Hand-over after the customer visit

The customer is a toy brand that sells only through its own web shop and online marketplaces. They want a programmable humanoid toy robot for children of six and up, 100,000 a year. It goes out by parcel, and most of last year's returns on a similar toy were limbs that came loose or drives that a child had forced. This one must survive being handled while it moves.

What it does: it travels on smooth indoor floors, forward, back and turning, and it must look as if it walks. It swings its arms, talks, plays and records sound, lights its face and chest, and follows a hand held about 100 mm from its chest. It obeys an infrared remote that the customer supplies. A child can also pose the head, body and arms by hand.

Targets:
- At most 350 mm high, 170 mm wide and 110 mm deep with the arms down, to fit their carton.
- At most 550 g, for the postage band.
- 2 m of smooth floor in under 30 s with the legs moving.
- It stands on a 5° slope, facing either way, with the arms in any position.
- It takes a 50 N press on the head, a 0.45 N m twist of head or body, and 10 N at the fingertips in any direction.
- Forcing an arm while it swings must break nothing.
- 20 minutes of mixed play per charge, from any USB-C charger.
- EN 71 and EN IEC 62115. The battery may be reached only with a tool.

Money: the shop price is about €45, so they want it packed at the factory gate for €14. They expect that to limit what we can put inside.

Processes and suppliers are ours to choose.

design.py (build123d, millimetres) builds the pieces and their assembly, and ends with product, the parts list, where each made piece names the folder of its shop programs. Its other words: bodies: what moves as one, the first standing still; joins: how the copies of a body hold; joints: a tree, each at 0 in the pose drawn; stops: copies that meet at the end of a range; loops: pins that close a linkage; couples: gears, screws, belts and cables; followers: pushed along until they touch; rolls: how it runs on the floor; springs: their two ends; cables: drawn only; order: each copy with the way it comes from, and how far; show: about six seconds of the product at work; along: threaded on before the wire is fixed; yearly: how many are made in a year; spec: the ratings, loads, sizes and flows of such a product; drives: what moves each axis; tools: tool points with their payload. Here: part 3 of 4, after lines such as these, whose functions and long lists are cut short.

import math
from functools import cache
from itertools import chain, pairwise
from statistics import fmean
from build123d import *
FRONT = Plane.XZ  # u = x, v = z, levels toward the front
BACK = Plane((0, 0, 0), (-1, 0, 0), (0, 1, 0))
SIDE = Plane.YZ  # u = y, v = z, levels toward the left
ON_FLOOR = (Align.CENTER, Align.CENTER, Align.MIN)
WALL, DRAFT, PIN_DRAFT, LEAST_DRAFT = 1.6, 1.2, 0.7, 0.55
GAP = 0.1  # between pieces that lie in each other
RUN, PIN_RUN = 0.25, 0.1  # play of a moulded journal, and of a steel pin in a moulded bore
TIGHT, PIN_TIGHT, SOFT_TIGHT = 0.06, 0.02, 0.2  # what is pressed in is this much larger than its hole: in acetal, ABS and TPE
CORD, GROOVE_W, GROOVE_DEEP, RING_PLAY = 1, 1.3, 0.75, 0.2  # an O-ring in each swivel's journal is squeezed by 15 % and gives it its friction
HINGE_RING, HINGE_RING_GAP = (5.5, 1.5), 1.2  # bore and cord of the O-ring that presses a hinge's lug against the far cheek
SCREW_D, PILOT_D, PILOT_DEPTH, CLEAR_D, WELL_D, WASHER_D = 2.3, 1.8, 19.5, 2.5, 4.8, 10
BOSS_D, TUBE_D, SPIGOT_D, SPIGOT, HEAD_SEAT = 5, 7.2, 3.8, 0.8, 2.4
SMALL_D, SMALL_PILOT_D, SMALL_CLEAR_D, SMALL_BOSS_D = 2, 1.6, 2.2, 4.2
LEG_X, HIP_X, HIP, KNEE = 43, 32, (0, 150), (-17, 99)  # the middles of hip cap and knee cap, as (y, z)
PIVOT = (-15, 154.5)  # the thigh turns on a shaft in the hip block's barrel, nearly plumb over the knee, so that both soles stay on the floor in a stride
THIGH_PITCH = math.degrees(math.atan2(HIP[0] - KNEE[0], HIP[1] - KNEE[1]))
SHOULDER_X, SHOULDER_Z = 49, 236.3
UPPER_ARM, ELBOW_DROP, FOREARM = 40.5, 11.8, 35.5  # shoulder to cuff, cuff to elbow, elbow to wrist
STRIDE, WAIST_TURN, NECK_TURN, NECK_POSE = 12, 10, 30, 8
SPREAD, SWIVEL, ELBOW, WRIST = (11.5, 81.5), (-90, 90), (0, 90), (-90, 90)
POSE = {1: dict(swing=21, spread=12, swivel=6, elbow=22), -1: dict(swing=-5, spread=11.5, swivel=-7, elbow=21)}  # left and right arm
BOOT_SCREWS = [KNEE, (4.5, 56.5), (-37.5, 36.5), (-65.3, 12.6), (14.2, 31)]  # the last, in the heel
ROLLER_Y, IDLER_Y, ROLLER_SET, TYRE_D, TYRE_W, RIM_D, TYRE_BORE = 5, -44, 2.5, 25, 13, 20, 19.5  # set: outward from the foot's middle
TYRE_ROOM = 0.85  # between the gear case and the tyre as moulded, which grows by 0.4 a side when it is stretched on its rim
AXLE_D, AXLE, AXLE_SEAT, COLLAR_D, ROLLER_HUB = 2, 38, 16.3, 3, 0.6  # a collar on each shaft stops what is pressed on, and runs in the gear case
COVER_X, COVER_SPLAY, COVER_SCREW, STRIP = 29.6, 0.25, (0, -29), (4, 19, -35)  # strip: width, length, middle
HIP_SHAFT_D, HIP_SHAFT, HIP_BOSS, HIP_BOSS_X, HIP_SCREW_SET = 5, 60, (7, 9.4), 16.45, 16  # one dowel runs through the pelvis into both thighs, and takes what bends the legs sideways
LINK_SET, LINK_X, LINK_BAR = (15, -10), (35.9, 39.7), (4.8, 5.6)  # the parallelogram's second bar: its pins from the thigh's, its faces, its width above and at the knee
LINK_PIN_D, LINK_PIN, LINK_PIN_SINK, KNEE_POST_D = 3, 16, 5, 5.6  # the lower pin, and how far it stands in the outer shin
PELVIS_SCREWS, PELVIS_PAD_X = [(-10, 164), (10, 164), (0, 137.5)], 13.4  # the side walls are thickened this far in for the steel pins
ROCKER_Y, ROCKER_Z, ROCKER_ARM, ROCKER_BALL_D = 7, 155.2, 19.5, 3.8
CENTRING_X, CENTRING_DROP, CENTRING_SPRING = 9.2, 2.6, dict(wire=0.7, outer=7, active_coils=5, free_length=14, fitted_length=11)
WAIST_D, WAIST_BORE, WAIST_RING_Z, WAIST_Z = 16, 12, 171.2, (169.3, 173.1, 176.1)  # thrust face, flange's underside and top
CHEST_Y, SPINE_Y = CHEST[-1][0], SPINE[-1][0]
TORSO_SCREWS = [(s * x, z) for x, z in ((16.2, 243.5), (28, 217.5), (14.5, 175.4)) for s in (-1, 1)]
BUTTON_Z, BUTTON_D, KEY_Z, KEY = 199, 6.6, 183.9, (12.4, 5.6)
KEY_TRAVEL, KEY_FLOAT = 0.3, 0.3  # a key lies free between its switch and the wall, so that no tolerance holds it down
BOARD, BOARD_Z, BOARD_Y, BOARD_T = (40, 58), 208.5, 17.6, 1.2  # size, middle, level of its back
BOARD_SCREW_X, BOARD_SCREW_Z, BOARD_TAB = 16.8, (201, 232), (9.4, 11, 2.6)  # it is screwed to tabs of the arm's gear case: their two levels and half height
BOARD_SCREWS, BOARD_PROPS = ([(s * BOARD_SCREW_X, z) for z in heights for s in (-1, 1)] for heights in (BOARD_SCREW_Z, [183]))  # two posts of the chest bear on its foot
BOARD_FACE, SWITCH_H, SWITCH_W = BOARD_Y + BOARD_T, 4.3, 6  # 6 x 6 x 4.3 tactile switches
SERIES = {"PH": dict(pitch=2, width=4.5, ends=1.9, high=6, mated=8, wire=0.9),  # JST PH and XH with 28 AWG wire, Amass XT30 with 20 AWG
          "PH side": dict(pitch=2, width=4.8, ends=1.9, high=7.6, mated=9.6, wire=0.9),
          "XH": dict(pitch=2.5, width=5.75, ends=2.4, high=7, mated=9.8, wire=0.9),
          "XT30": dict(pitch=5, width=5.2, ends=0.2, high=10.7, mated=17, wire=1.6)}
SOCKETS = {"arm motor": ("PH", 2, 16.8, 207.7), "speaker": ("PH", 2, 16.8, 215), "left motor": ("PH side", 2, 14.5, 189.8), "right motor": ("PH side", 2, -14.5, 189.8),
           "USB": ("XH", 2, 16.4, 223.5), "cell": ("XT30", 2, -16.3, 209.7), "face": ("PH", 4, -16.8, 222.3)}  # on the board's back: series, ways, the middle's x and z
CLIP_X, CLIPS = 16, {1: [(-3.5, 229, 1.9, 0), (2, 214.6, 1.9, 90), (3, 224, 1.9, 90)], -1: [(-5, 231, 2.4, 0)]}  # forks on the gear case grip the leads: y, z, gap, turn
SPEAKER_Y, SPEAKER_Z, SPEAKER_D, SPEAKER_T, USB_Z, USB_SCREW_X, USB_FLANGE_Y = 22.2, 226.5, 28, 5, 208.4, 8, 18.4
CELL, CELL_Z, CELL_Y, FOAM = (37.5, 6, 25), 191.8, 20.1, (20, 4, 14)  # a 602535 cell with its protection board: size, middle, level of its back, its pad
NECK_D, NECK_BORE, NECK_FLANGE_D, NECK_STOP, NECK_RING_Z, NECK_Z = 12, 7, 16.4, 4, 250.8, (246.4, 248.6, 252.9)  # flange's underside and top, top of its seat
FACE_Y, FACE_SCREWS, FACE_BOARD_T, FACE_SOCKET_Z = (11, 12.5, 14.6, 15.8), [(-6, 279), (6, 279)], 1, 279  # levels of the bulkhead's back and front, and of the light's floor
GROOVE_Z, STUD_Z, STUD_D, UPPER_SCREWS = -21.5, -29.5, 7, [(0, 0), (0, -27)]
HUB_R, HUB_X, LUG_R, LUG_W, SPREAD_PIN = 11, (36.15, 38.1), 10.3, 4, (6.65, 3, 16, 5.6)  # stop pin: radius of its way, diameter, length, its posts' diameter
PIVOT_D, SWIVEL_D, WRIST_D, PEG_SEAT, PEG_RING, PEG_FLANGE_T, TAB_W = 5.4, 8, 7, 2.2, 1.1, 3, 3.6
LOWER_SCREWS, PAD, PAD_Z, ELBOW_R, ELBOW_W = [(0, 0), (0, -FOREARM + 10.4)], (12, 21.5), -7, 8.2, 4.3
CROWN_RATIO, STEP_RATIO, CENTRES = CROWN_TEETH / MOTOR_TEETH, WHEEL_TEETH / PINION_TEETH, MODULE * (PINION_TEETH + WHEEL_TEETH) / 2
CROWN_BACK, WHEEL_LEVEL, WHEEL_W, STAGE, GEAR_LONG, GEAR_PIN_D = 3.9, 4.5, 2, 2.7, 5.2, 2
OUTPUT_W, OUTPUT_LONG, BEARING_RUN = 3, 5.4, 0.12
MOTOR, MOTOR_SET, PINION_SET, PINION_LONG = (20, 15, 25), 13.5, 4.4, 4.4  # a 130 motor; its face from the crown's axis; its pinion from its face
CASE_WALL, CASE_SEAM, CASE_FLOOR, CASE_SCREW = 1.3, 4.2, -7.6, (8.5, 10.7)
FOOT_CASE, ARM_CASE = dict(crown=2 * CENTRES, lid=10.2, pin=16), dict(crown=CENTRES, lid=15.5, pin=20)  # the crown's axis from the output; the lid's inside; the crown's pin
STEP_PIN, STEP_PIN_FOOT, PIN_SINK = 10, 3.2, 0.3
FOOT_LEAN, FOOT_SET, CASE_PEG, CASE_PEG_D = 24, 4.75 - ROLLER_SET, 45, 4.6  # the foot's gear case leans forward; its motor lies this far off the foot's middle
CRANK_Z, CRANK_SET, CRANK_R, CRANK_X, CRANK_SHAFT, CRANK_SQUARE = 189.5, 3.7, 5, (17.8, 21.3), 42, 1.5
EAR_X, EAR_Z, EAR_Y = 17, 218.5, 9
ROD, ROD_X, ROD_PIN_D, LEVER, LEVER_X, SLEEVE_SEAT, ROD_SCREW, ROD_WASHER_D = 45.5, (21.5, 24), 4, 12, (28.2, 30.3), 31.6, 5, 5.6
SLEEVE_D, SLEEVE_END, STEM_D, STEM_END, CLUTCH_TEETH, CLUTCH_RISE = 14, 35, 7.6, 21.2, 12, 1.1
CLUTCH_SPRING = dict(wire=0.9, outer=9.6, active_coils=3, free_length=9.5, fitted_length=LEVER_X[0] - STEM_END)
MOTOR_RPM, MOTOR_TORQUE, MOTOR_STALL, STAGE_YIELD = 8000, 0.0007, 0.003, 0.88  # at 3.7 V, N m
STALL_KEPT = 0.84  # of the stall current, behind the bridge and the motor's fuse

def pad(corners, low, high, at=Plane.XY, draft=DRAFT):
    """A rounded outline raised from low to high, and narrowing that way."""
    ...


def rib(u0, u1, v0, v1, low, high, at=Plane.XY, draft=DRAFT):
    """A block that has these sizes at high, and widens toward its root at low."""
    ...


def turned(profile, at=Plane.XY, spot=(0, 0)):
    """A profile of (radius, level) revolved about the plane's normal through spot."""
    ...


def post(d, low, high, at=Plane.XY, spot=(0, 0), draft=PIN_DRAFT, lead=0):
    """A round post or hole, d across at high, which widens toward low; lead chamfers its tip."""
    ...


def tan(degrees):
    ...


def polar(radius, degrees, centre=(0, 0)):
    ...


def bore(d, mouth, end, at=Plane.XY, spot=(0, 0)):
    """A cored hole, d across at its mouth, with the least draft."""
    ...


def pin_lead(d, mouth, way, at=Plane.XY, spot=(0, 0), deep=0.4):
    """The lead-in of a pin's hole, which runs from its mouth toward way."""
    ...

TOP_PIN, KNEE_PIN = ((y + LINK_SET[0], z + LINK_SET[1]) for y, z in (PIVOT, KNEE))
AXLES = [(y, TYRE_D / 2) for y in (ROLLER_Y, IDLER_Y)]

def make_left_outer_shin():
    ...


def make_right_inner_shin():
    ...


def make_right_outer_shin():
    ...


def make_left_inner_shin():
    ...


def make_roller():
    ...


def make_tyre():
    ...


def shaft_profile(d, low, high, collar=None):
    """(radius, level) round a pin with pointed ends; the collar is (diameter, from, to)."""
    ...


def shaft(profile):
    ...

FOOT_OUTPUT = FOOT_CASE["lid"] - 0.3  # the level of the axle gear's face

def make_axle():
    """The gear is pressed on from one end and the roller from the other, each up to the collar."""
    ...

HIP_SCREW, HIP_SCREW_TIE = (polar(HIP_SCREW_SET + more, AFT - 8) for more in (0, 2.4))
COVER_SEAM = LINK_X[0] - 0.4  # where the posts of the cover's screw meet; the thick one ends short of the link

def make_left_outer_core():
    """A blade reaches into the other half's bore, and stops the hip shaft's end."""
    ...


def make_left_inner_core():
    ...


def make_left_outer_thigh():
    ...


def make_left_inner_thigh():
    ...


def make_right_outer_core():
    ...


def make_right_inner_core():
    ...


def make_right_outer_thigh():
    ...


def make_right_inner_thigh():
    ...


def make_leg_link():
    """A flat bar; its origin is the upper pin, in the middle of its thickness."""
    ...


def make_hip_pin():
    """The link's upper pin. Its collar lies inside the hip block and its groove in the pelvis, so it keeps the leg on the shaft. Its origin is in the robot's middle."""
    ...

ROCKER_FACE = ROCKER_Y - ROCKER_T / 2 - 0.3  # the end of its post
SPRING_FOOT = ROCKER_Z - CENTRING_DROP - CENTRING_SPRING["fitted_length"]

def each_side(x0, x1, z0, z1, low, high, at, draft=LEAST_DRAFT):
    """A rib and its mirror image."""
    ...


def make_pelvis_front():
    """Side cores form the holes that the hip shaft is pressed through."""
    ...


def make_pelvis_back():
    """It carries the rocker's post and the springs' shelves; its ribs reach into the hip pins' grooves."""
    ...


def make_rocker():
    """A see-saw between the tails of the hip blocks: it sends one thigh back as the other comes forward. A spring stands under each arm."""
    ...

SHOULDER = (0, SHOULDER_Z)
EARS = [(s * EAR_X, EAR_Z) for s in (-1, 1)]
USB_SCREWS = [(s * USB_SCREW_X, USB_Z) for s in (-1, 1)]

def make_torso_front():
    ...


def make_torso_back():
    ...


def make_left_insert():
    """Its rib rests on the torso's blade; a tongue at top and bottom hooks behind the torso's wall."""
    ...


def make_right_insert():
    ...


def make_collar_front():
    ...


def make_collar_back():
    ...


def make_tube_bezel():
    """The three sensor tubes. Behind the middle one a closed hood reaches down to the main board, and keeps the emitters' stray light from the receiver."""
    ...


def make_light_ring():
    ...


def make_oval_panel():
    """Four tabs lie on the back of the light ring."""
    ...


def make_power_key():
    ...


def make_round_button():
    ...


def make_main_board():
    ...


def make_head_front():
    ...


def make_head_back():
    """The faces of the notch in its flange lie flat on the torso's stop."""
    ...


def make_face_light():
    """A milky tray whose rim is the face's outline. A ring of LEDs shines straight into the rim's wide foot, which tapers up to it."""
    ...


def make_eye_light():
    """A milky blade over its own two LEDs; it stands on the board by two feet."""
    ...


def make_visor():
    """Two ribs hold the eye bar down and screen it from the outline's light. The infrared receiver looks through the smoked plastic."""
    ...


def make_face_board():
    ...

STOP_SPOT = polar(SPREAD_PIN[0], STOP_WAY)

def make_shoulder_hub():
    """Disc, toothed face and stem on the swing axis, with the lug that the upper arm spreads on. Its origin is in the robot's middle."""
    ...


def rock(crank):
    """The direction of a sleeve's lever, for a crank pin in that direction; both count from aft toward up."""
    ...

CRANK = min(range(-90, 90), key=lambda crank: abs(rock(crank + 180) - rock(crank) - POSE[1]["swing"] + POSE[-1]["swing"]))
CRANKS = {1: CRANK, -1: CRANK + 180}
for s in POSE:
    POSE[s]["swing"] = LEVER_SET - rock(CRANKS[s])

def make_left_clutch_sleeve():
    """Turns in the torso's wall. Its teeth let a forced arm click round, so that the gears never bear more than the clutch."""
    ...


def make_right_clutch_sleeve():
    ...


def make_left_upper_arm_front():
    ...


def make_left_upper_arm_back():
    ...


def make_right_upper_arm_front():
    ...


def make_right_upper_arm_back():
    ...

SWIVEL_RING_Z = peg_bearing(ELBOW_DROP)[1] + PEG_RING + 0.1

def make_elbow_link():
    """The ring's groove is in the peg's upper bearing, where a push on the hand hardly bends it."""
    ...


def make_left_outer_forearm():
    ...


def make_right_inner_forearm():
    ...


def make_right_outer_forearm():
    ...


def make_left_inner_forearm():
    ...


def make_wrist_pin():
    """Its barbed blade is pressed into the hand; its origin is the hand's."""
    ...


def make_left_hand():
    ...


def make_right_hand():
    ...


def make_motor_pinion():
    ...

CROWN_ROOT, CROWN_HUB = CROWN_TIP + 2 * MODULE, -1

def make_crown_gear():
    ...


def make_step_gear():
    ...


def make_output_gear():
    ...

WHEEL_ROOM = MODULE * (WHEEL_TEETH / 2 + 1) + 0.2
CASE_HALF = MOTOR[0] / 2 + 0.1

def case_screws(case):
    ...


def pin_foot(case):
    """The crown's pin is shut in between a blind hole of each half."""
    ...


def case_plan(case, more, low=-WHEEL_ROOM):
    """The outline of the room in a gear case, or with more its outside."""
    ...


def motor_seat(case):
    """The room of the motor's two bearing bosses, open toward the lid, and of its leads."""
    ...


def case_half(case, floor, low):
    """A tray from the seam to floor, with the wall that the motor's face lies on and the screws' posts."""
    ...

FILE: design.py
def gear_case(case):
    """The motor's half, which closes over the gears; its holes have lead-ins for the pins. Beside the roller it is a plain plate."""
    crown, plate = case["crown"], CASE_SEAM - CASE_WALL
    with BuildPart() as half:
        add(case_half(case, CASE_FLOOR, crown - 8.6))
        add(pad(case_plan(case, CASE_WALL + 0.13), CASE_SEAM, plate, draft=LEAST_DRAFT) - pad(case_plan(case, 0.7, crown - 8.6), 0, 5, draft=0))
        add(post(4.4, CASE_FLOOR - 0.1, CROWN_HUB - GAP, spot=(0, crown)))
        add(motor_seat(case), mode=Mode.SUBTRACT)
        add([post(GEAR_PIN_D + 0.05, pin_foot(case) - 0.05, 0, spot=(0, crown), draft=0), pin_lead(GEAR_PIN_D, CROWN_HUB - GAP, -1, spot=(0, crown), deep=0.5)], mode=Mode.SUBTRACT)
        add([bore(SMALL_PILOT_D, CASE_SEAM, CASE_FLOOR, spot=spot) for spot in case_screws(case)], mode=Mode.SUBTRACT)
    return half.part


def gear_lid(case, pin_post):
    """The gears' half. It lies underneath in assembly, with its pins upright for the gears to drop on; two ribs bear the motor."""
    crown, lid = case["crown"], case["lid"]
    face = crown + MOTOR_SET
    with BuildPart() as half:
        add(case_half(case, lid, -WHEEL_ROOM))
        add([rib(-6, 6, face + y - 0.5, face + y + 0.5, lid + 0.1, MOTOR[1] / 2 + 0.05) for y in (5, 16)])
        add(post(3.8, lid + 0.1, pin_post, spot=(0, crown)))
        add(rib(-3, 3, face + MOTOR[2] - 1, face + MOTOR[2] + 3, 0, CASE_SEAM + 1), mode=Mode.SUBTRACT)
        add(post(GEAR_PIN_D - PIN_TIGHT, pin_post - 1, lid + PIN_SINK, spot=(0, crown), draft=0), mode=Mode.SUBTRACT)
        add([bore(SMALL_CLEAR_D + 0.25, CASE_SEAM, lid + 2, spot=spot) for spot in case_screws(case)], mode=Mode.SUBTRACT)
    return half.part


def case_ring(level, way):
    """Takes a peg of the shin."""
    r = CASE_PEG_D / 2 + 0.15
    return turned([(r, level - way * 0.1), (r + 1.3, level - way * 0.1), (r + 1.2, level + way * 1.6), (r + 0.1, level + way * 1.6)], spot=(0, CASE_PEG))

@cache
def make_foot_gear_case():
    with BuildPart() as case:
        add(gear_case(FOOT_CASE))
        add(post(TYRE_D + 2 * TYRE_ROOM, CASE_FLOOR - CASE_WALL - 1, CASE_SEAM - CASE_WALL, draft=LEAST_DRAFT), mode=Mode.SUBTRACT)
        add(case_ring(CASE_FLOOR - CASE_WALL, -1))
        with Locations((0, 0, CASE_SEAM)):
            Hole((COLLAR_D + BEARING_RUN) / 2)
        add(post(4, CASE_SEAM - 1, STEP_PIN_FOOT - 0.9, spot=(0, CENTRES)))
        with Locations((0, CENTRES, CASE_SEAM)):
            Hole(GEAR_PIN_D / 2 + 0.025, CASE_SEAM - STEP_PIN_FOOT + 0.05)
        add([pin_lead(d, CASE_SEAM, -1, spot=(0, y), deep=0.3) for d, y in ((COLLAR_D, 0), (GEAR_PIN_D, CENTRES))], mode=Mode.SUBTRACT)
    return case.part


@cache
def make_foot_gear_lid():
    top = FOOT_CASE["lid"] + CASE_WALL
    with BuildPart() as lid:
        add(gear_lid(FOOT_CASE, WHEEL_LEVEL + STAGE + GAP))
        chamfer(lid.faces().sort_by(Axis.Z)[-1].outer_wire().edges(), 0.4)
        add(post(3.6, top - 0.1, WHEEL_LEVEL + GEAR_LONG + GAP, spot=(0, CENTRES)))
        add(case_ring(top, 1))
        add(post(4.6, top - 0.1, STEP_PIN_FOOT + STEP_PIN + 1.2, spot=(0, CENTRES)))
        add(post(GEAR_PIN_D - PIN_TIGHT, 0, STEP_PIN_FOOT + STEP_PIN, spot=(0, CENTRES), draft=0), mode=Mode.SUBTRACT)
        with Locations((0, 0, top)):
            Hole((AXLE_D + BEARING_RUN) / 2)
    return lid.part


def case_ear(root, way):
    """A forked ear for the screw that holds the arm's gear case to the torso's back."""
    screw, v = way * EAR_X + CRANK_SET, EAR_Z - CRANK_Z
    ear = rib(EAR_Y + 0.03, EAR_Y + 1.47, v - 3.2, v + 3.2, root, screw + way * 2.4, draft=LEAST_DRAFT)
    return ear - pad([(v - 1.1, screw - way * 1.1, 1), (v + 1.1, screw - way * 1.1, 1), (v + 1.1, screw + way * 5, 0), (v - 1.1, screw + way * 5, 0)][::int(way)], 0, 20, SIDE, draft=0)


def board_posts(root, way):
    """Two tabs, each with a post for a screw of the main board; a side core forms the posts."""
    (back, front, half), level = BOARD_TAB, way * BOARD_SCREW_X + CRANK_SET
    spots = [(z - CRANK_Z, level) for z in BOARD_SCREW_Z]
    return [(rib(-front, -back, v - half, v + half, root, level + way * half, draft=LEAST_DRAFT) + post(SMALL_BOSS_D, 0.2 - front, -BOARD_Y, SIDE, (v, level)))
            - bore(SMALL_PILOT_D, -BOARD_Y, -front - 0.6, SIDE, (v, level)) for v, _ in spots]


def lead_clips(root, way):
    """Forks that grip the leads, and keep them on the case's side, away from crank and rod."""
    return [Pos(y, z - CRANK_Z) * Rot(0, 0, turn) * prong for y, z, gap, turn in CLIPS[way]
            for prong in each_side(gap / 2, gap / 2 + 1, -1.2, 1.2, root, way * CLIP_X + CRANK_SET, Plane.XY)]


def make_arm_gear_case():
    outside, end, r = CASE_FLOOR - CASE_WALL, CRANK_SET - CRANK_X[0] + 0.2, (AXLE_D + BEARING_RUN) / 2
    with BuildPart() as case:
        add(gear_case(ARM_CASE))
        add([post(4.8, CASE_SEAM, end), case_ear(outside + 0.1, -1), *board_posts(outside + 0.1, -1), *lead_clips(outside + 0.1, -1)])
        add([turned([(0, CASE_SEAM + 1), (r, CASE_SEAM + 1), (r, 0), (1.2, -0.3), (1.35, end - 1), (0, end - 1)]), pin_lead(AXLE_D, CASE_SEAM, -1)], mode=Mode.SUBTRACT)
    return case.part


def make_arm_gear_lid():
    """A fin backs the main board behind the round button."""
    top, end, fin = ARM_CASE["lid"] + CASE_WALL, CRANK_SET + CRANK_X[0] - 0.2, BUTTON_Z - CRANK_Z - 3
    with BuildPart() as lid:
        add(gear_lid(ARM_CASE, WHEEL_LEVEL + STAGE + GEAR_LONG + GAP))
        add([post(5.4, top - 0.1, end), case_ear(top - 0.1, 1), rib(GAP - BOARD_Y, -CASE_HALF - 0.6, fin - 0.8, fin + 0.8, CASE_SEAM, CASE_SEAM + 5, draft=LEAST_DRAFT)])
        add([*board_posts(top - 0.1, 1), *lead_clips(top - 0.1, 1)])
        with Locations((0, 0, end)):
            Hole((COLLAR_D + BEARING_RUN) / 2)
    return lid.part


ARM_OUTPUT = WHEEL_LEVEL + 2 * STAGE  # the level of the crank gear's face
CRANK_COLLAR = (COLLAR_D, ARM_OUTPUT + OUTPUT_LONG - CRANK_SET, ARM_OUTPUT + OUTPUT_LONG + 2 - CRANK_SET)
CRANK_SHAFT_PROFILE = shaft_profile(AXLE_D, -CRANK_SHAFT / 2, CRANK_SHAFT / 2, CRANK_COLLAR)


def make_crank_shaft():
    """The gear is pressed up to the collar. The square ends set the cranks opposite each other, and their shoulders stop them."""
    with BuildPart() as pin:
        add(shaft(CRANK_SHAFT_PROFILE))
        for way in (1, -1):
            with BuildSketch(Plane.XY.offset(way * CRANK_X[0])):
                Circle(AXLE_D)
                Rectangle(CRANK_SQUARE, CRANK_SQUARE, mode=Mode.SUBTRACT)
            extrude(amount=way * CRANK_SHAFT / 2, mode=Mode.SUBTRACT)
    return pin.part


@cache
def make_crank():
    """Its origin is in the robot's middle; its pin lies toward +x."""
    (back, front), pin, square = CRANK_X, (CRANK_R, 0), CRANK_SQUARE - TIGHT
    with BuildPart() as crank:
        with BuildSketch(Plane.XY.offset(back)):
            with Locations((CRANK_R / 2, 0)):
                SlotCenterToCenter(CRANK_R, 6)
        extrude(amount=front - back, taper=DRAFT)
        add(post(ROD_PIN_D - RUN, front - 0.1, ROD_X[1] + GAP, spot=pin, draft=0, lead=0.3))
        add(bore(SMALL_PILOT_D, ROD_X[1] + GAP, back + 0.7, spot=pin), mode=Mode.SUBTRACT)
        with Locations((0, 0, back)):
            Box(square, square, front - back, align=ON_FLOOR, mode=Mode.SUBTRACT)
    return crank.part


@cache
def make_arm_rod():
    with BuildPart() as rod:
        with BuildSketch():
            with Locations((ROD / 2, 0)):
                Rectangle(ROD, 3.4)
            with Locations((0, 0), (ROD, 0)):
                Circle(ROD_PIN_D / 2 + 1.4)
                Circle(ROD_PIN_D / 2, mode=Mode.SUBTRACT)
        extrude(amount=ROD_X[1] - ROD_X[0])
    return rod.part


def coil(spring):
    with BuildPart() as tube:
        with BuildSketch():
            Circle(spring["outer"] / 2)
            Circle(spring["outer"] / 2 - spring["wire"], mode=Mode.SUBTRACT)
        extrude(amount=spring["fitted_length"])
    return tube.part


def make_clutch_spring():
    return coil(CLUTCH_SPRING)


def make_centring_spring():
    return coil(CENTRING_SPRING)


# ---------------------------------------------------------------- bought parts


@cache
def make_screw(d=SCREW_D, length=8, washer=0):
    """A pan-head tapping screw, its head on z = 0."""
    r, head = d / 2, 0.95 * d
    flange = [(washer / 2, 0), (washer / 2, 0.6), (head, 0.6)] if washer else [(head, 0)]
    with BuildPart() as screw:
        with BuildSketch(Plane.XZ):
            Polygon((0, -length), (0.2 * r, -length), (r, 0.8 * d - length), (r, 0), *flange, (head, 0.48 * d), (0.65 * d, 0.83 * d), (0, 0.83 * d), align=None)
        revolve()
        with Locations((0, 0, 0.83 * d)):
            for turn in (0, 90):
                Box(d, 0.22 * d, 0.6 * d, rotation=(0, 0, turn), mode=Mode.SUBTRACT)
    return screw.part


def make_dowel(length, d=GEAR_PIN_D):
    with BuildPart() as pin:
        Cylinder(d / 2, length, align=ON_FLOOR)
        chamfer(pin.edges().filter_by(GeomType.CIRCLE), d / 10)
    return pin.part


def make_o_ring(bore_d, cord=CORD):
    with BuildPart() as ring:
        Torus((bore_d + cord) / 2, cord / 2)
    return ring.part


def make_motor():
    """Can, bearing bosses and terminals; its face lies on z = 0."""
    width, height, length = MOTOR
    with BuildPart() as motor:
        with BuildSketch():
            Circle(width / 2)
            Rectangle(width, height, mode=Mode.INTERSECT)
        extrude(amount=-length)
        Cylinder(3, 1.6, align=ON_FLOOR)
        with Locations((0, 0, -length - 2)):
            Cylinder(5, 2, align=ON_FLOOR)
            with GridLocations(6, 1, 2, 1):
                Box(0.4, 2, 3)
        with Locations((0, 0, 1.6)):
            Hole(AXLE_D / 2 + 0.02, length + 2)
    return motor.part


def make_motor_shaft():
    with BuildPart() as rotor:
        with Locations((0, 0, -MOTOR[2] - 0.3)):
            Cylinder(AXLE_D / 2, MOTOR[2] + 9.8, align=ON_FLOOR)
    return rotor.part


def make_cell():
    with BuildPart() as cell:
        Box(*CELL)
        fillet(cell.edges().filter_by(Axis.X), 2)
    return cell.part


def make_cell_pad():
    with BuildPart() as foam:
        Box(*FOAM)
    return foam.part


def make_speaker():
    """Its rim lies on z = 0, its magnet below."""
    r = SPEAKER_D / 2
    with BuildPart() as speaker:
        with BuildSketch(Plane.XZ):
            Polygon((0, -SPEAKER_T), (7.5, -SPEAKER_T), (7.5, -3.2), (r, -2.2), (r, 0), (r - 1.4, 0), (5, -1.4), (0, -0.6), align=None)
        revolve()
    return speaker.part


def make_usb_socket():
    """A USB Type-C receptacle (shell 8.94 x 3.26) on a flange whose face is z = 0."""
    with BuildPart() as socket:
        with BuildSketch():
            SlotOverall(2 * USB_SCREW_X + 5, 5)
            with GridLocations(2 * USB_SCREW_X, 1, 2, 1):
                Circle(SMALL_CLEAR_D / 2, mode=Mode.SUBTRACT)
        extrude(amount=-1)
        with BuildSketch():
            SlotOverall(8.94, 3.26)
            SlotOverall(8.34, 2.56, mode=Mode.SUBTRACT)
        extrude(amount=SPINE_Y - USB_FLANGE_Y - 0.1)
        Box(6.7, 0.7, 4.5, align=ON_FLOOR)
    return socket.part


def make_switch():
    with BuildPart() as switch:
        Box(SWITCH_W, SWITCH_W, 3.4, align=ON_FLOOR)
        with Locations((0, 0, 3.4)):
            Hole(1.8, 2)
    return switch.part


def make_plunger():
    with BuildPart() as plunger:
        with Locations((0, 0, 1.4 + KEY_TRAVEL)):
            Cylinder(1.75, SWITCH_H - 1.4 - KEY_TRAVEL, align=ON_FLOOR)
    return plunger.part


def make_plug(series, ways, tight=0.03):
    """A keyed housing; its wires leave it at z = 0."""
    size = SERIES[series]
    wide, long, down = size["width"] - 1.1, size["mated"] - 1.7, (Align.CENTER, Align.CENTER, Align.MAX)
    with BuildPart() as plug:
        Box(wide + tight, size["pitch"] * ways + size["ends"] - 1.2 + tight, long, align=down)
        with Locations((wide / 2 + 0.2, 0)):
            Box(0.7, 1, long, align=down)
    return plug.part


def make_socket(series, ways):
    size = SERIES[series]
    with BuildPart() as socket:
        Box(size["width"], size["pitch"] * ways + size["ends"], size["high"], align=ON_FLOOR)
        add(Pos(0, 0, size["mated"]) * make_plug(series.split()[0], ways, tight=0), mode=Mode.SUBTRACT)
    return socket.part


# ---------------------------------------------------------------- where the pieces stand

HANDS = {1: "left", -1: "right"}
LEFT, RIGHT, FORE, AFTER, UP, DOWN = (1, 0, 0), (-1, 0, 0), (0, -1, 0), (0, 1, 0), (0, 0, 1), (0, 0, -1)


def across(s, x, y, z, turn=0):
    """A frame whose z points to the left (1) or right (-1), and whose y leans forward from upright by turn."""
    return Pos(x, y, z) * Rot(turn, 0, 0) * Rot(0, 0, 90 - 90 * s) * SIDE.location


def on(at, spot, level):
    return at.location * Pos(*spot, level)


def handed(s):
    """Turns a left piece that is even fore and aft into the right one."""
    return Rot(0, 0, 90 - 90 * s)


def socket_frame(series, x, z):
    """On the main board's back; a side-entry socket opens downward."""
    size = SERIES[series]
    if series.endswith("side"):
        return Plane((x, size["width"] / 2 - BOARD_Y, z + size["high"] / 2), AFTER, DOWN).location
    return on(BACK, (-x, z), -BOARD_Y)


def point(frame, *where):
    return [round(v, 3) for v in (frame * Pos(*where)).position]


def heading(frame, *way):
    return [round(v, 5) for v in (frame * Pos(*way)).position - frame.position]


HEAD_AT = Rot(0, 0, NECK_POSE)
THIGH_AT = Pos(0, *HIP) * Rot(-THIGH_PITCH, 0, 0)
SWUNG = {s: Pos(0, *SHOULDER) * Rot(-POSE[s]["swing"], 0, 0) for s in HANDS}
UPPER_AT = {s: SWUNG[s] * Pos(s * SHOULDER_X, 0, 0) * Rot(0, -s * POSE[s]["spread"], 0) for s in HANDS}
ELBOW_AT = {s: UPPER_AT[s] * Pos(0, 0, -UPPER_ARM - ELBOW_DROP) * Rot(0, 0, -s * POSE[s]["swivel"]) for s in HANDS}
LOWER_AT = {s: ELBOW_AT[s] * Rot(-POSE[s]["elbow"], 0, 0) for s in HANDS}
HAND_AT = {s: LOWER_AT[s] * Pos(0, 0, -FOREARM) for s in HANDS}
CRANK_PIN = {s: polar(CRANK_R, CRANKS[s], (0, CRANK_Z)) for s in HANDS}
LEVER_PIN = {s: polar(LEVER, rock(CRANKS[s]), SHOULDER) for s in HANDS}
ROD_LEAN = {s: math.degrees(math.atan2(LEVER_PIN[s][1] - CRANK_PIN[s][1], LEVER_PIN[s][0] - CRANK_PIN[s][0])) for s in HANDS}

FEET = {s: across(-s, s * (LEG_X - FOOT_SET), *AXLES[0], FOOT_LEAN) for s in HANDS}
ARM_TRAIN = across(1, -CRANK_SET, 0, CRANK_Z)
TRAINS = [*((frame, FOOT_CASE) for frame in FEET.values()), (ARM_TRAIN, ARM_CASE)]
CROWNS = [frame * Pos(0, case["crown"]) for frame, case in TRAINS]
MOTORS = [crown * Pos(0, MOTOR_SET) * Rot(90, 0, 0) for crown in CROWNS]
STEPS = [*(frame * Pos(0, CENTRES, WHEEL_LEVEL) for frame in FEET.values()), ARM_TRAIN * Pos(0, 0, WHEEL_LEVEL), ARM_TRAIN * Pos(0, CENTRES, WHEEL_LEVEL + STAGE)]
OUTPUTS = [*(frame * Pos(0, 0, FOOT_OUTPUT) * Rot(0, 180, 0) for frame in FEET.values()), ARM_TRAIN * Pos(0, 0, ARM_OUTPUT)]
AXLES_AT, ROLLERS = ([across(s, s * x, *spot) for spot in AXLES for s in HANDS] for x in (LEG_X, LEG_X + ROLLER_SET))
SWITCHES = [on(FRONT, (0, z), BOARD_FACE) for z in (KEY_Z, BUTTON_Z)]
SOCKET_AT = {name: socket_frame(series, x, z) for name, (series, _, x, z) in SOCKETS.items()} | {"lights": HEAD_AT * on(BACK, (0, FACE_SOCKET_Z), -FACE_Y[1])}
PLUG_AT = {name: frame * Pos(0, 0, SERIES[SOCKETS.get(name, SOCKETS["face"])[0]]["mated"]) for name, frame in SOCKET_AT.items()}
UPRIGHT_LEADS, FOOT_LEADS, FACE_LEADS = ("arm motor", "speaker"), ("left motor", "right motor"), ("face", "lights")

if __name__ == "__main__":
    screw, washer_screw, rod_screw = make_screw(), make_screw(washer=WASHER_D), make_screw(SMALL_D, ROD_SCREW, ROD_WASHER_D)
    short_screw, ear_screw, head_screw, foot_screw, long_screw = (make_screw(SMALL_D, length) for length in (6, 8, 10, 12, 20))
    axle, hip_pin, motor, rotor, switch, plunger = make_axle(), make_hip_pin(), make_motor(), make_motor_shaft(), make_switch(), make_plunger()
    centring_spring, clutch_spring = make_centring_spring(), make_clutch_spring()
    step_pin, crown_pin, link_pin = make_dowel(STEP_PIN), make_dowel(FOOT_CASE["pin"]), make_dowel(LINK_PIN, LINK_PIN_D)
    small_socket, foot_socket, small_plug, face_socket, face_plug = make_socket("PH", 2), make_socket("PH side", 2), make_plug("PH", 2), make_socket("PH", 4), make_plug("PH", 4)
    waist_ring, neck_ring, swivel_ring, wrist_ring = (make_o_ring(d - 2 * GROOVE_DEEP) for d in (WAIST_D, NECK_D, SWIVEL_D, WRIST_D))
    hinge_ring, spread_pin = make_o_ring(*HINGE_RING), make_dowel(SPREAD_PIN[2], SPREAD_PIN[1])
    assembly = Compound(children=[
        Location() * make_pelvis_back(),  # Pelvis back-1
        Location() * make_pelvis_front(),  # Pelvis front-1
        *[on(BACK, spot, HEAD_SEAT) * screw for spot in PELVIS_SCREWS],  # Pelvis screw
        Pos(0, 0, WAIST_RING_Z) * waist_ring,  # Waist ring-1
        on(BACK, (0, ROCKER_Z), ROCKER_Y) * make_rocker(),  # Rocker-1
        on(FRONT, (0, ROCKER_Z), -ROCKER_FACE) * washer_screw,  # Rocker screw-1
        *[Pos(s * CENTRING_X, ROCKER_Y, SPRING_FOOT) * centring_spring for s in HANDS],  # Centring spring
        across(1, -HIP_SHAFT / 2, *PIVOT) * make_dowel(HIP_SHAFT, HIP_SHAFT_D),  # Hip shaft-1
        *[across(s, 0, *TOP_PIN) * hip_pin for s in HANDS],  # Hip pin
        THIGH_AT * make_left_outer_core(),  # Left outer core-1
        THIGH_AT * make_left_inner_core(),  # Left inner core-1
        THIGH_AT * make_right_outer_core(),  # Right outer core-1
        THIGH_AT * make_right_inner_core(),  # Right inner core-1
        THIGH_AT * make_left_outer_thigh(),  # Left outer thigh-1
        THIGH_AT * make_left_inner_thigh(),  # Left inner thigh-1
        THIGH_AT * make_right_outer_thigh(),  # Right outer thigh-1
        THIGH_AT * make_right_inner_thigh(),  # Right inner thigh-1
        *[THIGH_AT * across(-s, s * (HIP_X - HEAD_SEAT), *HIP_SCREW) * screw for s in HANDS],  # Core screw
        *[THIGH_AT * across(-s, s * (COVER_SEAM - HEAD_SEAT), *COVER_SCREW) * screw for s in HANDS],  # Thigh screw
        *[across(1, s * fmean(LINK_X), *TOP_PIN) * make_leg_link() for s in HANDS],  # Leg link
        *[across(-s, s * (LEG_X + LINK_PIN_SINK), *KNEE_PIN) * link_pin for s in HANDS],  # Link pin
        Pos(LEG_X, 0) * make_left_outer_shin(),  # Left outer shin-1
        Pos(LEG_X, 0) * make_left_inner_shin(),  # Left inner shin-1
        Pos(-LEG_X, 0) * make_right_outer_shin(),  # Right outer shin-1
        Pos(-LEG_X, 0) * make_right_inner_shin(),  # Right inner shin-1
        *[across(-s, s * (LEG_X - HEAD_SEAT), *spot) * screw for s in HANDS for spot in BOOT_SCREWS],  # Shin screw
        *[place * make_roller() for place in ROLLERS],  # Roller
        *[place * make_tyre() for place in ROLLERS],  # Tyre
        *[place * axle for place in AXLES_AT],  # Axle
        *[place * make_foot_gear_case() for place in FEET.values()],  # Foot gear case
        *[place * make_foot_gear_lid() for place in FEET.values()],  # Foot gear lid
        *[place * Pos(*spot, FOOT_CASE["lid"] + CASE_WALL) * foot_screw for place in FEET.values() for spot in case_screws(FOOT_CASE)],  # Foot gear screw
        *[place * Pos(0, CENTRES, STEP_PIN_FOOT) * step_pin for place in FEET.values()],  # Step pin
        *[place * Pos(0, 0, pin_foot(FOOT_CASE)) * crown_pin for place in CROWNS[:2]],  # Crown pin
        *[place * motor for place in MOTORS],  # Motor
        *[place * rotor for place in MOTORS],  # Motor shaft
        *[place * Pos(0, 0, PINION_SET) * make_motor_pinion() for place in MOTORS],  # Motor pinion
        *[place * make_crown_gear() for place in CROWNS],  # Crown gear
        *[place * make_step_gear() for place in STEPS],  # Step gear
        *[place * make_output_gear() for place in OUTPUTS],  # Output gear
        ARM_TRAIN * make_arm_gear_case(),  # Arm gear case-1
        ARM_TRAIN * make_arm_gear_lid(),  # Arm gear lid-1
        *[ARM_TRAIN * Pos(*spot, ARM_CASE["lid"] + CASE_WALL) * long_screw for spot in case_screws(ARM_CASE)],  # Arm gear screw
        CROWNS[2] * Pos(0, 0, pin_foot(ARM_CASE)) * make_dowel(ARM_CASE["pin"]),  # Long pin-1
        *[on(FRONT, spot, -EAR_Y) * ear_screw for spot in EARS],  # Ear screw
        across(1, 0, 0, CRANK_Z, CRANK) * make_crank_shaft(),  # Crank shaft-1
        *[across(s, 0, 0, CRANK_Z, CRANK) * make_crank() for s in HANDS],  # Crank
        *[across(1, min(s * x for x in ROD_X), *CRANK_PIN[s], ROD_LEAN[s]) * make_arm_rod() for s in HANDS],  # Arm rod
        *[place * rod_screw for s in HANDS for place in (across(s, s * (ROD_X[1] + GAP), *CRANK_PIN[s]), across(-s, s * (ROD_X[0] - GAP), *LEVER_PIN[s]))],  # Rod screw
        SWUNG[1] * make_left_clutch_sleeve(),  # Left clutch sleeve-1
        SWUNG[-1] * make_right_clutch_sleeve(),  # Right clutch sleeve-1
        *[across(s, s * STEM_END, *SHOULDER) * clutch_spring for s in HANDS],  # Clutch spring
        *[across(-s, s * STEM_END, *SHOULDER) * washer_screw for s in HANDS],  # Clutch screw
        *[SWUNG[s] * handed(s) * make_shoulder_hub() for s in HANDS],  # Shoulder hub
        UPPER_AT[1] * make_left_upper_arm_front(),  # Left upper arm front-1
        UPPER_AT[1] * make_left_upper_arm_back(),  # Left upper arm back-1
        UPPER_AT[-1] * make_right_upper_arm_front(),  # Right upper arm front-1
        UPPER_AT[-1] * make_right_upper_arm_back(),  # Right upper arm back-1
        *[UPPER_AT[s] * on(FRONT, (s * STOP_SPOT[0], STOP_SPOT[1]), -SPREAD_PIN[2] / 2) * spread_pin for s in HANDS],  # Spread pin
        *[UPPER_AT[s] * on(BACK, spot, level) * screw for s in HANDS for spot, level in zip(UPPER_SCREWS, (LUG_W + WALL, HEAD_SEAT))],  # Upper arm screw
        *[ELBOW_AT[s] * make_elbow_link() for s in HANDS],  # Elbow link
        *[ELBOW_AT[s] * Pos(0, 0, SWIVEL_RING_Z) * swivel_ring for s in HANDS],  # Swivel ring
        *[UPPER_AT[s] * on(FRONT, UPPER_SCREWS[0], LUG_W + HINGE_RING_GAP / 2) * hinge_ring for s in HANDS],  # Spread ring
        *[LOWER_AT[s] * across(s, s * (ELBOW_W + HINGE_RING_GAP / 2), *LOWER_SCREWS[0]) * hinge_ring for s in HANDS],  # Elbow ring
        LOWER_AT[1] * make_left_outer_forearm(),  # Left outer forearm-1
        LOWER_AT[1] * make_left_inner_forearm(),  # Left inner forearm-1
        LOWER_AT[-1] * make_right_outer_forearm(),  # Right outer forearm-1
        LOWER_AT[-1] * make_right_inner_forearm(),  # Right inner forearm-1
        *[LOWER_AT[s] * across(-s, -s * level, *spot) * screw for s in HANDS for spot, level in zip(LOWER_SCREWS, (ELBOW_W + WALL, HEAD_SEAT))],  # Forearm screw
        *[HAND_AT[s] * handed(s) * make_wrist_pin() for s in HANDS],  # Wrist pin
        *[HAND_AT[s] * Pos(0, 0, PEG_RING) * wrist_ring for s in HANDS],  # Wrist ring
        HAND_AT[1] * make_left_hand(),  # Left hand-1
        HAND_AT[-1] * make_right_hand(),  # Right hand-1
        Location() * make_torso_back(),  # Torso back-1
        Location() * make_torso_front(),  # Torso front-1
        *[on(BACK, spot, HEAD_SEAT) * screw for spot in TORSO_SCREWS],  # Torso screw
        Location() * make_left_insert(),  # Left insert-1
        Location() * make_right_insert(),  # Right insert-1
        Location() * make_collar_front(),  # Collar front-1
        Location() * make_collar_back(),  # Collar back-1
        Location() * make_tube_bezel(),  # Tube bezel-1
        Location() * make_light_ring(),  # Light ring-1
        Location() * make_oval_panel(),  # Oval panel-1
        Pos(0, 0, KEY_Z) * make_power_key(),  # Power key-1
        Pos(0, 0, BUTTON_Z) * make_round_button(),  # Round button-1
        on(FRONT, (0, BOARD_Z), BOARD_Y) * make_main_board(),  # Main board-1
        *[on(FRONT, spot, BOARD_FACE) * short_screw for spot in BOARD_SCREWS],  # Board screw
        *[place * switch for place in SWITCHES],  # Switch
        *[place * plunger for place in SWITCHES],  # Plunger
        *[SOCKET_AT[name] * small_socket for name in UPRIGHT_LEADS],  # Socket
        *[SOCKET_AT[name] * foot_socket for name in FOOT_LEADS],  # Foot socket
        *[PLUG_AT[name] * small_plug for name in UPRIGHT_LEADS + FOOT_LEADS],  # Plug
        *[SOCKET_AT[name] * face_socket for name in FACE_LEADS],  # Face socket
        *[PLUG_AT[name] * face_plug for name in FACE_LEADS],  # Face plug
        SOCKET_AT["USB"] * make_socket("XH", 2),  # Charge socket-1
        PLUG_AT["USB"] * make_plug("XH", 2),  # Charge plug-1
        SOCKET_AT["cell"] * make_socket("XT30", 2),  # Cell socket-1
        PLUG_AT["cell"] * make_plug("XT30", 2),  # Cell plug-1
        on(BACK, (0, SPEAKER_Z), SPEAKER_Y) * make_speaker(),  # Speaker-1
        on(BACK, (0, USB_Z), USB_FLANGE_Y) * make_usb_socket(),  # USB socket-1
        *[on(FRONT, spot, 1 - USB_FLANGE_Y) * short_screw for spot in USB_SCREWS],  # USB screw
        Pos(0, CELL_Y - CELL[1] / 2, CELL_Z) * make_cell(),  # Cell-1
        Pos(0, CELL_Y - CELL[1] - FOAM[1] / 2, CELL_Z + 3) * make_cell_pad(),  # Cell pad-1
        HEAD_AT * make_head_front(),  # Head front-1
        HEAD_AT * make_head_back(),  # Head back-1
        Pos(0, 0, NECK_RING_Z) * neck_ring,  # Neck ring-1
        HEAD_AT * make_face_light(),  # Face light-1
        HEAD_AT * make_eye_light(),  # Eye light-1
        HEAD_AT * make_visor(),  # Visor-1
        HEAD_AT * on(FRONT, (0, FACE_SOCKET_Z), FACE_Y[1]) * make_face_board(),  # Face board-1
        *[HEAD_AT * on(BACK, spot, WALL - FACE_Y[0]) * head_screw for spot in FACE_SCREWS],  # Head screw
    ])


# ---------------------------------------------------------------- the product

WHITE, BLACK, GREY = "#ecebe6 plastic", "#1d1d22 plastic", "#45454b plastic"

MADE = [  # material, finish, pieces; * stands for Left and Right
    ("ABS", WHITE, "Pelvis back, Pelvis front, Torso back, Torso front, Oval panel, Power key, Round button, * outer thigh, * inner thigh, * outer shin, * inner shin, "
                   "* upper arm front, * upper arm back, * outer forearm, * inner forearm"),
    ("ABS", BLACK, "Head front, Head back, Collar front, Collar back, Tube bezel, * insert, Foot gear case, Foot gear lid, Arm gear case, Arm gear lid"),
    ("ABS", GREY, "* outer core, * inner core"),
    ("TPE", "#2a292e plastic", "* hand"),
    ("PC", "#101614 gloss plastic", "Visor"),
    ("PC", "#5cf2ea plastic", "Face light, Eye light"),
    ("PC", "#8c8c92 plastic", "Light ring"),
    ("acetal (POM)", BLACK, "Leg link, Shoulder hub, Elbow link, Wrist pin, * clutch sleeve"),
    ("acetal (POM)", "white plastic", "Rocker, Roller, Motor pinion, Step gear, Output gear, Crank, Arm rod"),
    ("PA6", "white plastic", "Crown gear"),
    ("TPE", "dark grey rubber", "Tyre"),
    ("cold-heading steel C10C", "nickel", "Axle, Crank shaft, Hip pin"),
    ("spring steel", "steel", "Centring spring, Clutch spring"),
    ("FR4", "green plastic", "Main board, Face board"),
]
STANDARD = {"TAPPING 2.3x8": "Pelvis screw, Core screw, Thigh screw, Shin screw, Upper arm screw, Forearm screw, Torso screw", "TAPPING 2x6": "Board screw, USB screw",
            "TAPPING 2x8": "Ear screw", "TAPPING 2x10": "Head screw", "TAPPING 2x12": "Foot gear screw", "TAPPING 2x20": "Arm gear screw",
            "ISO2338 2x10": "Step pin", "ISO2338 2x16": "Crown pin", "ISO2338 2x20": "Long pin", "ISO2338 3x16": "Link pin, Spread pin", "ISO2338 5x60": "Hip shaft",
            "ORING 5.5x1": "Wrist ring", "ORING 5.5x1.5": "Spread ring, Elbow ring", "ORING 6.5x1": "Swivel ring", "ORING 10.5x1": "Neck ring", "ORING 14.5x1": "Waist ring"}
MOTOR_NAME, SWITCH_NAME = "130 brushed DC motor 3.7 V 1 W with knurled 2 mm shaft and 100 nF suppressor", "tactile switch 6 x 6 x 4.3, 1.6 N"


def bought(name, material, finish, grams):
    return {"bought": name, "material": material, "finish": finish, "grams": grams}


def washer_head(d, length, grams):
    return bought(f"washer-head tapping screw {d}x{length}", "steel", "zinc steel", grams) | {"threads": [{"male": True, "d": d, "pitch": -1, "from": [0, 0, 0], "to": [0, 0, -length]}]}


PIECES = {name: {"folder": name.lower().replace(" ", "_"), "material": material, "finish": finish}
          for material, finish, names in MADE for pattern in names.split(", ") for name in dict.fromkeys(pattern.replace("*", hand) for hand in ("Left", "Right"))}
PIECES |= {name: {"bought": size} for size, names in STANDARD.items() for name in names.split(", ")}
PIECES |= {
    "Rocker screw": washer_head(SCREW_D, 8, 0.7), "Clutch screw": washer_head(SCREW_D, 8, 0.7), "Rod screw": washer_head(SMALL_D, ROD_SCREW, 0.25),
    "Motor": bought(MOTOR_NAME, "steel", "zinc steel", 15), "Motor shaft": bought(MOTOR_NAME, "steel", "steel", 0.8),
    "Switch": bought(SWITCH_NAME, "PA6", "black plastic", 0.2), "Plunger": bought(SWITCH_NAME, "PA6", "black plastic", 0.05),
    "Socket": bought("JST PH socket B2B-PH-K, 2 A", "PA6", "white plastic", 0.15), "Plug": bought("JST PH plug PHR-2, 2 A", "PA6", "white plastic", 0.1),
    "Face socket": bought("JST PH socket B4B-PH-K, 2 A", "PA6", "white plastic", 0.3), "Face plug": bought("JST PH plug PHR-4, 2 A", "PA6", "white plastic", 0.2),
    "Foot socket": bought("JST PH side-entry socket S2B-PH-K, 2 A", "PA6", "white plastic", 0.2),
    "Charge socket": bought("JST XH socket B2B-XH-A, 3 A", "PA6", "white plastic", 0.3), "Charge plug": bought("JST XH plug XHP-2, 3 A", "PA6", "white plastic", 0.2),
    "Cell socket": bought("XT30 socket XT30UPB-M, 15 A", "PA6", "yellow plastic", 0.7), "Cell plug": bought("XT30 plug XT30U-F, 15 A", "PA6", "yellow plastic", 0.9),
    "Speaker": bought("speaker 28 mm 8 ohm 1 W", "steel", "black plastic", 5),
    "USB socket": bought("USB-C charging socket with flange and 5k1 resistors, 5 V 0.5 A", "stainless steel 304", "stainless steel", 1.2),
    "Cell": bought("lithium polymer cell 602535, 3.7 V 500 mAh 10 C, with protection circuit and PTC thermistor", "aluminium", "blue plastic", 11),
    "Cell pad": bought("self-adhesive foam pad 20 x 14 x 4", "foam", "black foam", 0.1),
}


def copies(name, *numbers):
    return [f"{name}-{n}" for n in numbers]


def put(what, way=None, travel=40):
    step = {"put": [what] if isinstance(what, str) else what}
    return step | {"from": list(way), "travel": travel} if way else step


def stretched_on(ring):
    return {"put": [ring], "in_place": "opened"}  # an O-ring is stretched over the flange into its groove, and stays whole


def group(name, *steps):
    return {"group": name, "steps": list(steps)}


PELVIS_BOLTS = copies("Pelvis screw", 1, 2, 3)
BODIES = {"pelvis": ["Pelvis back-1", "Pelvis front-1", "Waist ring-1", *PELVIS_BOLTS, "Hip shaft-1", *copies("Hip pin", 1, 2), "Rocker screw-1"], "rocker": ["Rocker-1"]}
JOINS, JOINTS, STOPS, LOOPS, COUPLES, FOLLOWERS, SPRINGS, DRIVES, ORDER = [], [], [], [], [], [], [], [], []


def joint(name, parent, frame, axis, members=None, limits=None, kind="hinge", **more):
    """A joint at the frame's origin, about or along an axis of that frame, and the body that it moves."""
    BODIES[name] = members or BODIES[name]
    JOINTS.append({"name": name, "type": kind, "on": parent, "moves": name, "at": point(frame, 0, 0, 0), "axis": heading(frame, *axis), **({"range": limits} if limits else {}), **more})


def from_pose(limits, posed):
    return [limit - posed for limit in limits]


def mesh(follower, driver, ratio):
    COUPLES.append({"follows": follower, "drive": driver, "ratio": ratio, "between": [BODIES[follower][0], BODIES[driver][0]]})


def gear_train(name, n, parent, output, steps):
    """The joints from a train's output back to its motor; steps are the numbers of its step gears, the slowest first."""
    driver = output
    for k in steps:
        joint(f"{name} step {k}", parent, STEPS[k - 1], UP, [f"Step gear-{k}"])
        mesh(f"{name} step {k}", driver, -STEP_RATIO)
        driver = f"{name} step {k}"
    joint(f"{name} crown", parent, CROWNS[n - 1], UP, [f"Crown gear-{n}"])
    joint(f"{name} rotor", parent, MOTORS[n - 1], UP, [f"Motor pinion-{n}", f"Motor shaft-{n}"])
    mesh(f"{name} crown", driver, -STEP_RATIO)
    mesh(f"{name} rotor", f"{name} crown", CROWN_RATIO)
    JOINS.append([f"Motor pinion-{n}", f"Motor shaft-{n}", "press"])
    ratio, kept = CROWN_RATIO * STEP_RATIO ** (len(steps) + 1), STAGE_YIELD ** (len(steps) + 2)
    DRIVES.append({"joint": output, "by": [f"Motor-{n}", f"Motor shaft-{n}"],
                   "rated": round(MOTOR_TORQUE * ratio * kept, 3), "peak": round(MOTOR_STALL * STALL_KEPT * ratio * kept, 3), "speed": round(6 * MOTOR_RPM / ratio)})
    ORDER.append(group(f"{name} motor", put([f"Motor-{n}", f"Motor shaft-{n}"]), put(f"Motor pinion-{n}", heading(MOTORS[n - 1], *UP), 10)))


def leg(s, n, hand):
    """Thigh and link are a parallelogram that keeps the shin upright; the rocker ties the two thighs together."""
    side, out, inward = hand.lower(), (s, 0, 0), (-s, 0, 0)
    hip, knee, link, roller, idler = (f"{side} {part}" for part in ("hip", "knee", "link", "roller", "idler"))
    shin_screws, gear_screws = copies("Shin screw", *range(5 * n - 4, 5 * n + 1)), copies("Foot gear screw", 2 * n - 1, 2 * n)
    thigh = [f"{hand} {part}-1" for part in ("inner core", "outer core", "inner thigh", "outer thigh")]
    joint(hip, "pelvis", Pos(s * HIP_X, *PIVOT), (-1, 0, 0), [*thigh, f"Core screw-{n}", f"Thigh screw-{n}"], [-STRIDE, STRIDE])
    # Shin and foot are one moulding, so the knee does the ankle's work of keeping the sole level
    joint(knee, hip, Pos(s * LEG_X, *KNEE), (-1, 0, 0), [f"{hand} outer shin-1", f"{hand} inner shin-1", *shin_screws, f"Foot gear case-{n}", f"Foot gear lid-{n}", *gear_screws,
                                                         f"Step pin-{n}", f"Crown pin-{n}", f"Link pin-{n}", f"Motor-{n}"], [-STRIDE, STRIDE])
    joint(link, "pelvis", Pos(s * fmean(LINK_X), *TOP_PIN), (-1, 0, 0), [f"Leg link-{n}"], [-STRIDE, STRIDE])
    LOOPS.append({"between": [link, knee], "at": [s * fmean(LINK_X), *KNEE_PIN], "axis": LEFT})
    STOPS.extend({"joint": hip, "at": at, "between": [thigh[0], f"Hip pin-{n}"]} for at in (-STRIDE, STRIDE))
    joint(roller, knee, FEET[s], UP, [f"Output gear-{n}", f"Axle-{n}", f"Roller-{n}", f"Tyre-{n}"])
    joint(idler, knee, ROLLERS[n + 1], UP, [f"Axle-{n + 2}", f"Roller-{n + 2}", f"Tyre-{n + 2}"])
    gear_train(f"{side} foot", n, knee, roller, [n])
    JOINS.extend([[f"Output gear-{n}", f"Axle-{n}", "press"], [f"Step pin-{n}", f"Foot gear lid-{n}", "press"], [f"Crown pin-{n}", f"Foot gear lid-{n}", "press"],
                  [f"Link pin-{n}", f"{hand} outer shin-1", "press"]])
    for k in (n, n + 2):
        JOINS.extend([[f"Roller-{k}", f"Axle-{k}", "press"], [f"Tyre-{k}", f"Roller-{k}", "press"]])  # the tyre is stretched over the crowned rim
        ORDER.append(group(f"roller {k}", put(f"Roller-{k}"), put(f"Tyre-{k}", out, 15)))
    ORDER.extend([
        group(f"{side} axle", put(f"Axle-{n}"), put(f"Output gear-{n}", inward, 20)),
        group(f"{side} drive", put(f"Foot gear lid-{n}"), put([f"Step pin-{n}", f"Crown pin-{n}"], out, 20),
              *(put(part, out) for part in (f"@{side} axle", f"Step gear-{n}", f"Crown gear-{n}", f"@{side} foot motor", f"Foot gear case-{n}")),
              put(gear_screws, inward), put(f"@roller {n}", out)),
        group(f"{side} idler", put(f"Axle-{n + 2}"), put(f"@roller {n + 2}", out)),
        group(f"{side} thigh", put(thigh[2]), put(thigh[0], out), put(f"Hip pin-{n}", out, 50), put(f"Leg link-{n}", out), put(thigh[1], out),
              put(f"Core screw-{n}", inward), put(thigh[3], out), put(f"Thigh screw-{n}", inward)),
        group(f"{side} leg", put(f"{hand} outer shin-1"), put(f"Link pin-{n}", inward, 20), put(f"@{side} drive", inward, 50), put(f"@{side} idler", inward, 50),
              put(f"@{side} thigh", inward, 60), put(f"{hand} inner shin-1", inward, 50), put(shin_screws, inward))])


def arm(s, n, hand):
    """The crank rocks the sleeve; the arm follows it through a sprung tooth clutch, and its other joints are set by hand."""
    side, pose, out, inward = hand.lower(), POSE[s], (s, 0, 0), (-s, 0, 0)
    rod, sleeve, swing, spread, swivel, elbow, wrist = (f"{side} {part}" for part in ("rod", "sleeve", "swing", "spread", "swivel", "elbow", "wrist"))
    front, back, outer, inner = (f"{hand} {part}-1" for part in ("upper arm front", "upper arm back", "outer forearm", "inner forearm"))
    hub, stop, link, pin, clutch = f"Shoulder hub-{n}", f"Spread pin-{n}", f"Elbow link-{n}", f"Wrist pin-{n}", f"{hand} clutch sleeve-1"
    upper_screws, lower_screws = copies("Upper arm screw", 2 * n - 1, 2 * n), copies("Forearm screw", 2 * n - 1, 2 * n)
    spread_ring, swivel_ring, elbow_ring, wrist_ring = (f"{part} ring-{n}" for part in ("Spread", "Swivel", "Elbow", "Wrist"))
    crank_screw, lever_screw = copies("Rod screw", 2 * n - 1, 2 * n)
    shoulder = Pos(s * SLEEVE_END, *SHOULDER)
    joint(rod, "arm crank", Pos(s * fmean(ROD_X), *CRANK_PIN[s]), LEFT, [f"Arm rod-{n}"])
    joint(sleeve, "waist", shoulder, (-1, 0, 0), [clutch, lever_screw])
    LOOPS.append({"between": [rod, sleeve], "at": [s * fmean(ROD_X), *LEVER_PIN[s]], "axis": LEFT})
    joint(swing, sleeve, shoulder, out, [hub, f"Clutch screw-{n}"], {"slide": [0, CLUTCH_RISE + GAP]}, "turn-slide", holds_by=[hub, clutch])
    FOLLOWERS.append({"joint": f"{swing}.slide", "between": [hub, clutch], "toward": -1})
    SPRINGS.append({"copy": f"Clutch spring-{n}", "from": [swing, [s * STEM_END, *SHOULDER]], "to": [sleeve, [s * LEVER_X[0], *SHOULDER]]})
    joint(spread, swing, UPPER_AT[s], (0, -s, 0), [front, back, stop, spread_ring, *upper_screws], from_pose(SPREAD, pose["spread"]), holds_by=[spread_ring, hub])
    joint(swivel, spread, ELBOW_AT[s], (0, 0, -s), [link, swivel_ring], from_pose(SWIVEL, pose["swivel"]), holds_by=[swivel_ring, back], after={spread: 45})
    joint(elbow, swivel, ELBOW_AT[s], (-1, 0, 0), [outer, inner, elbow_ring, *lower_screws], from_pose(ELBOW, pose["elbow"]), holds_by=[elbow_ring, link])
    joint(wrist, elbow, HAND_AT[s], (0, 0, -s), [pin, wrist_ring, f"{hand} hand-1"], list(WRIST), holds_by=[wrist_ring, outer], after={spread: 20})
    JOINS.extend([[pin, f"{hand} hand-1", "press"], [stop, front, "press"], [f"Crank-{n}", "Crank shaft-1", "press"]])
    opens, behind = heading(LOWER_AT[s], *inward), heading(UPPER_AT[s], *AFTER)
    ORDER.extend([
        group(f"{side} hand", put(f"{hand} hand-1"), put(pin, heading(HAND_AT[s], *UP), 20), stretched_on(wrist_ring)),
        group(f"{side} forearm", put(outer), *(put(part, opens) for part in (elbow_ring, f"@{side} hand", link, inner, lower_screws)), stretched_on(swivel_ring)),
        group(f"{side} crank", put(f"Crank-{n}"), put(f"Arm rod-{n}", out), put(crank_screw, out)),
        group(f"{side} arm", put(front), *(put(part, behind) for part in (stop, spread_ring, hub, f"@{side} forearm", back, upper_screws)),
              *(put(part, inward) for part in (clutch, f"Clutch spring-{n}", f"Clutch screw-{n}", f"@{side} crank", lever_screw)))])


SOCKET_COPIES = [*copies("Socket", 1, 2), *copies("Foot socket", 1, 2), "Face socket-1", "Charge socket-1", "Cell socket-1"]
PLUG_COPIES = [*copies("Plug", 1, 2, 3, 4), "Face plug-1", "Charge plug-1", "Cell plug-1"]
TORSO = ["Torso back-1", "Torso front-1", *copies("Torso screw", *range(1, 7)), "Left insert-1", "Right insert-1", "Collar front-1", "Collar back-1", "Tube bezel-1", "Light ring-1",
         "Oval panel-1", "Main board-1", *copies("Board screw", 1, 2, 3, 4), *copies("Switch", 1, 2), *SOCKET_COPIES, *PLUG_COPIES,
         "Speaker-1", "USB socket-1", *copies("USB screw", 1, 2), "Cell-1", "Cell pad-1", "Arm gear case-1", "Arm gear lid-1", *copies("Arm gear screw", 1, 2),
         "Long pin-1", *copies("Ear screw", 1, 2), "Motor-3"]
HEAD = ["Head front-1", "Head back-1", "Face light-1", "Eye light-1", "Visor-1", "Face board-1", "Face socket-2", "Face plug-2", "Neck ring-1", *copies("Head screw", 1, 2)]
joint("waist", "pelvis", Pos(0, 0, WAIST_Z[0]), UP, TORSO, [-WAIST_TURN, WAIST_TURN], holds_by=["Waist ring-1", "Torso front-1"], after={"left spread": 10, "right spread": 10})
joint("neck", "waist", Pos(0, 0, NECK_Z[2]), UP, HEAD, from_pose((-NECK_TURN, NECK_TURN), NECK_POSE), holds_by=["Neck ring-1", "Torso front-1"])
STOPS += [{"joint": turn["name"], "at": at, "between": [other, "Torso back-1"]} for turn, other in zip(JOINTS, ("Pelvis back-1", "Head back-1")) for at in turn["range"]]
joint("arm crank", "waist", ARM_TRAIN, UP, ["Output gear-3", "Crank shaft-1", "Crank-1", "Crank-2", *copies("Rod screw", 1, 3)])
gear_train("arm", 3, "waist", "arm crank", [4, 3])
for n, name in enumerate(("Power key", "Round button"), 1):
    joint(name.lower(), "waist", SWITCHES[n - 1], (0, 0, -1), [f"{name}-1"], [-KEY_FLOAT, KEY_TRAVEL], "slide", holds_by="hand")
    joint(f"plunger {n}", "waist", SWITCHES[n - 1], (0, 0, -1), [f"Plunger-{n}"], [0, KEY_TRAVEL], "slide")
    FOLLOWERS.append({"joint": f"plunger {n}", "between": [f"Plunger-{n}", f"{name}-1"], "toward": -1})
for n, (s, hand) in enumerate(HANDS.items(), 1):
    leg(s, n, hand.title())
    arm(s, n, hand.title())

ROCKER_RATIO = math.degrees(math.asin((ROCKER_Y - PIVOT[0]) * tan(STRIDE) / ROCKER_ARM)) / STRIDE
joint("rocker", "pelvis", Pos(0, ROCKER_Y, ROCKER_Z), AFTER)
# Each ball slides in a channel of its thigh's core, so this ratio holds only to 2 %
COUPLES += [{"follows": "rocker", "drive": "left hip", "ratio": ROCKER_RATIO, "between": ["Rocker-1", "Left inner core-1"]},
            {"follows": "right hip", "drive": "rocker", "ratio": -1 / ROCKER_RATIO, "between": ["Right inner core-1", "Rocker-1"]}]
SPRINGS += [{"copy": f"Centring spring-{n}", "from": ["pelvis", [s * CENTRING_X, ROCKER_Y, SPRING_FOOT]],
             "to": ["rocker", [s * CENTRING_X, ROCKER_Y, ROCKER_Z - CENTRING_DROP]]} for n, s in enumerate(HANDS, 1)]

# The plugs hold by their friction locks, and pull out by hand
JOINS += [*([part, "Main board-1", "solder"] for part in [*SOCKET_COPIES, *copies("Switch", 1, 2)]), *([*pair, "press"] for pair in zip(PLUG_COPIES, SOCKET_COPIES)),
          ["Face socket-2", "Face board-1", "solder"], ["Face plug-2", "Face socket-2", "press"], ["Output gear-3", "Crank shaft-1", "press"],
          ["Long pin-1", "Arm gear lid-1", "press"], ["Hip shaft-1", "Pelvis front-1", "press"], ["Speaker-1", "Torso back-1", "glue"], ["Cell pad-1", "Cell-1", "glue"],
          ["Collar front-1", "Torso front-1", "glue"], ["Collar back-1", "Torso back-1", "glue"],
          ["Tube bezel-1", "Torso front-1", "glue"], ["Light ring-1", "Torso front-1", "glue"], ["Oval panel-1", "Light ring-1", "glue"]]
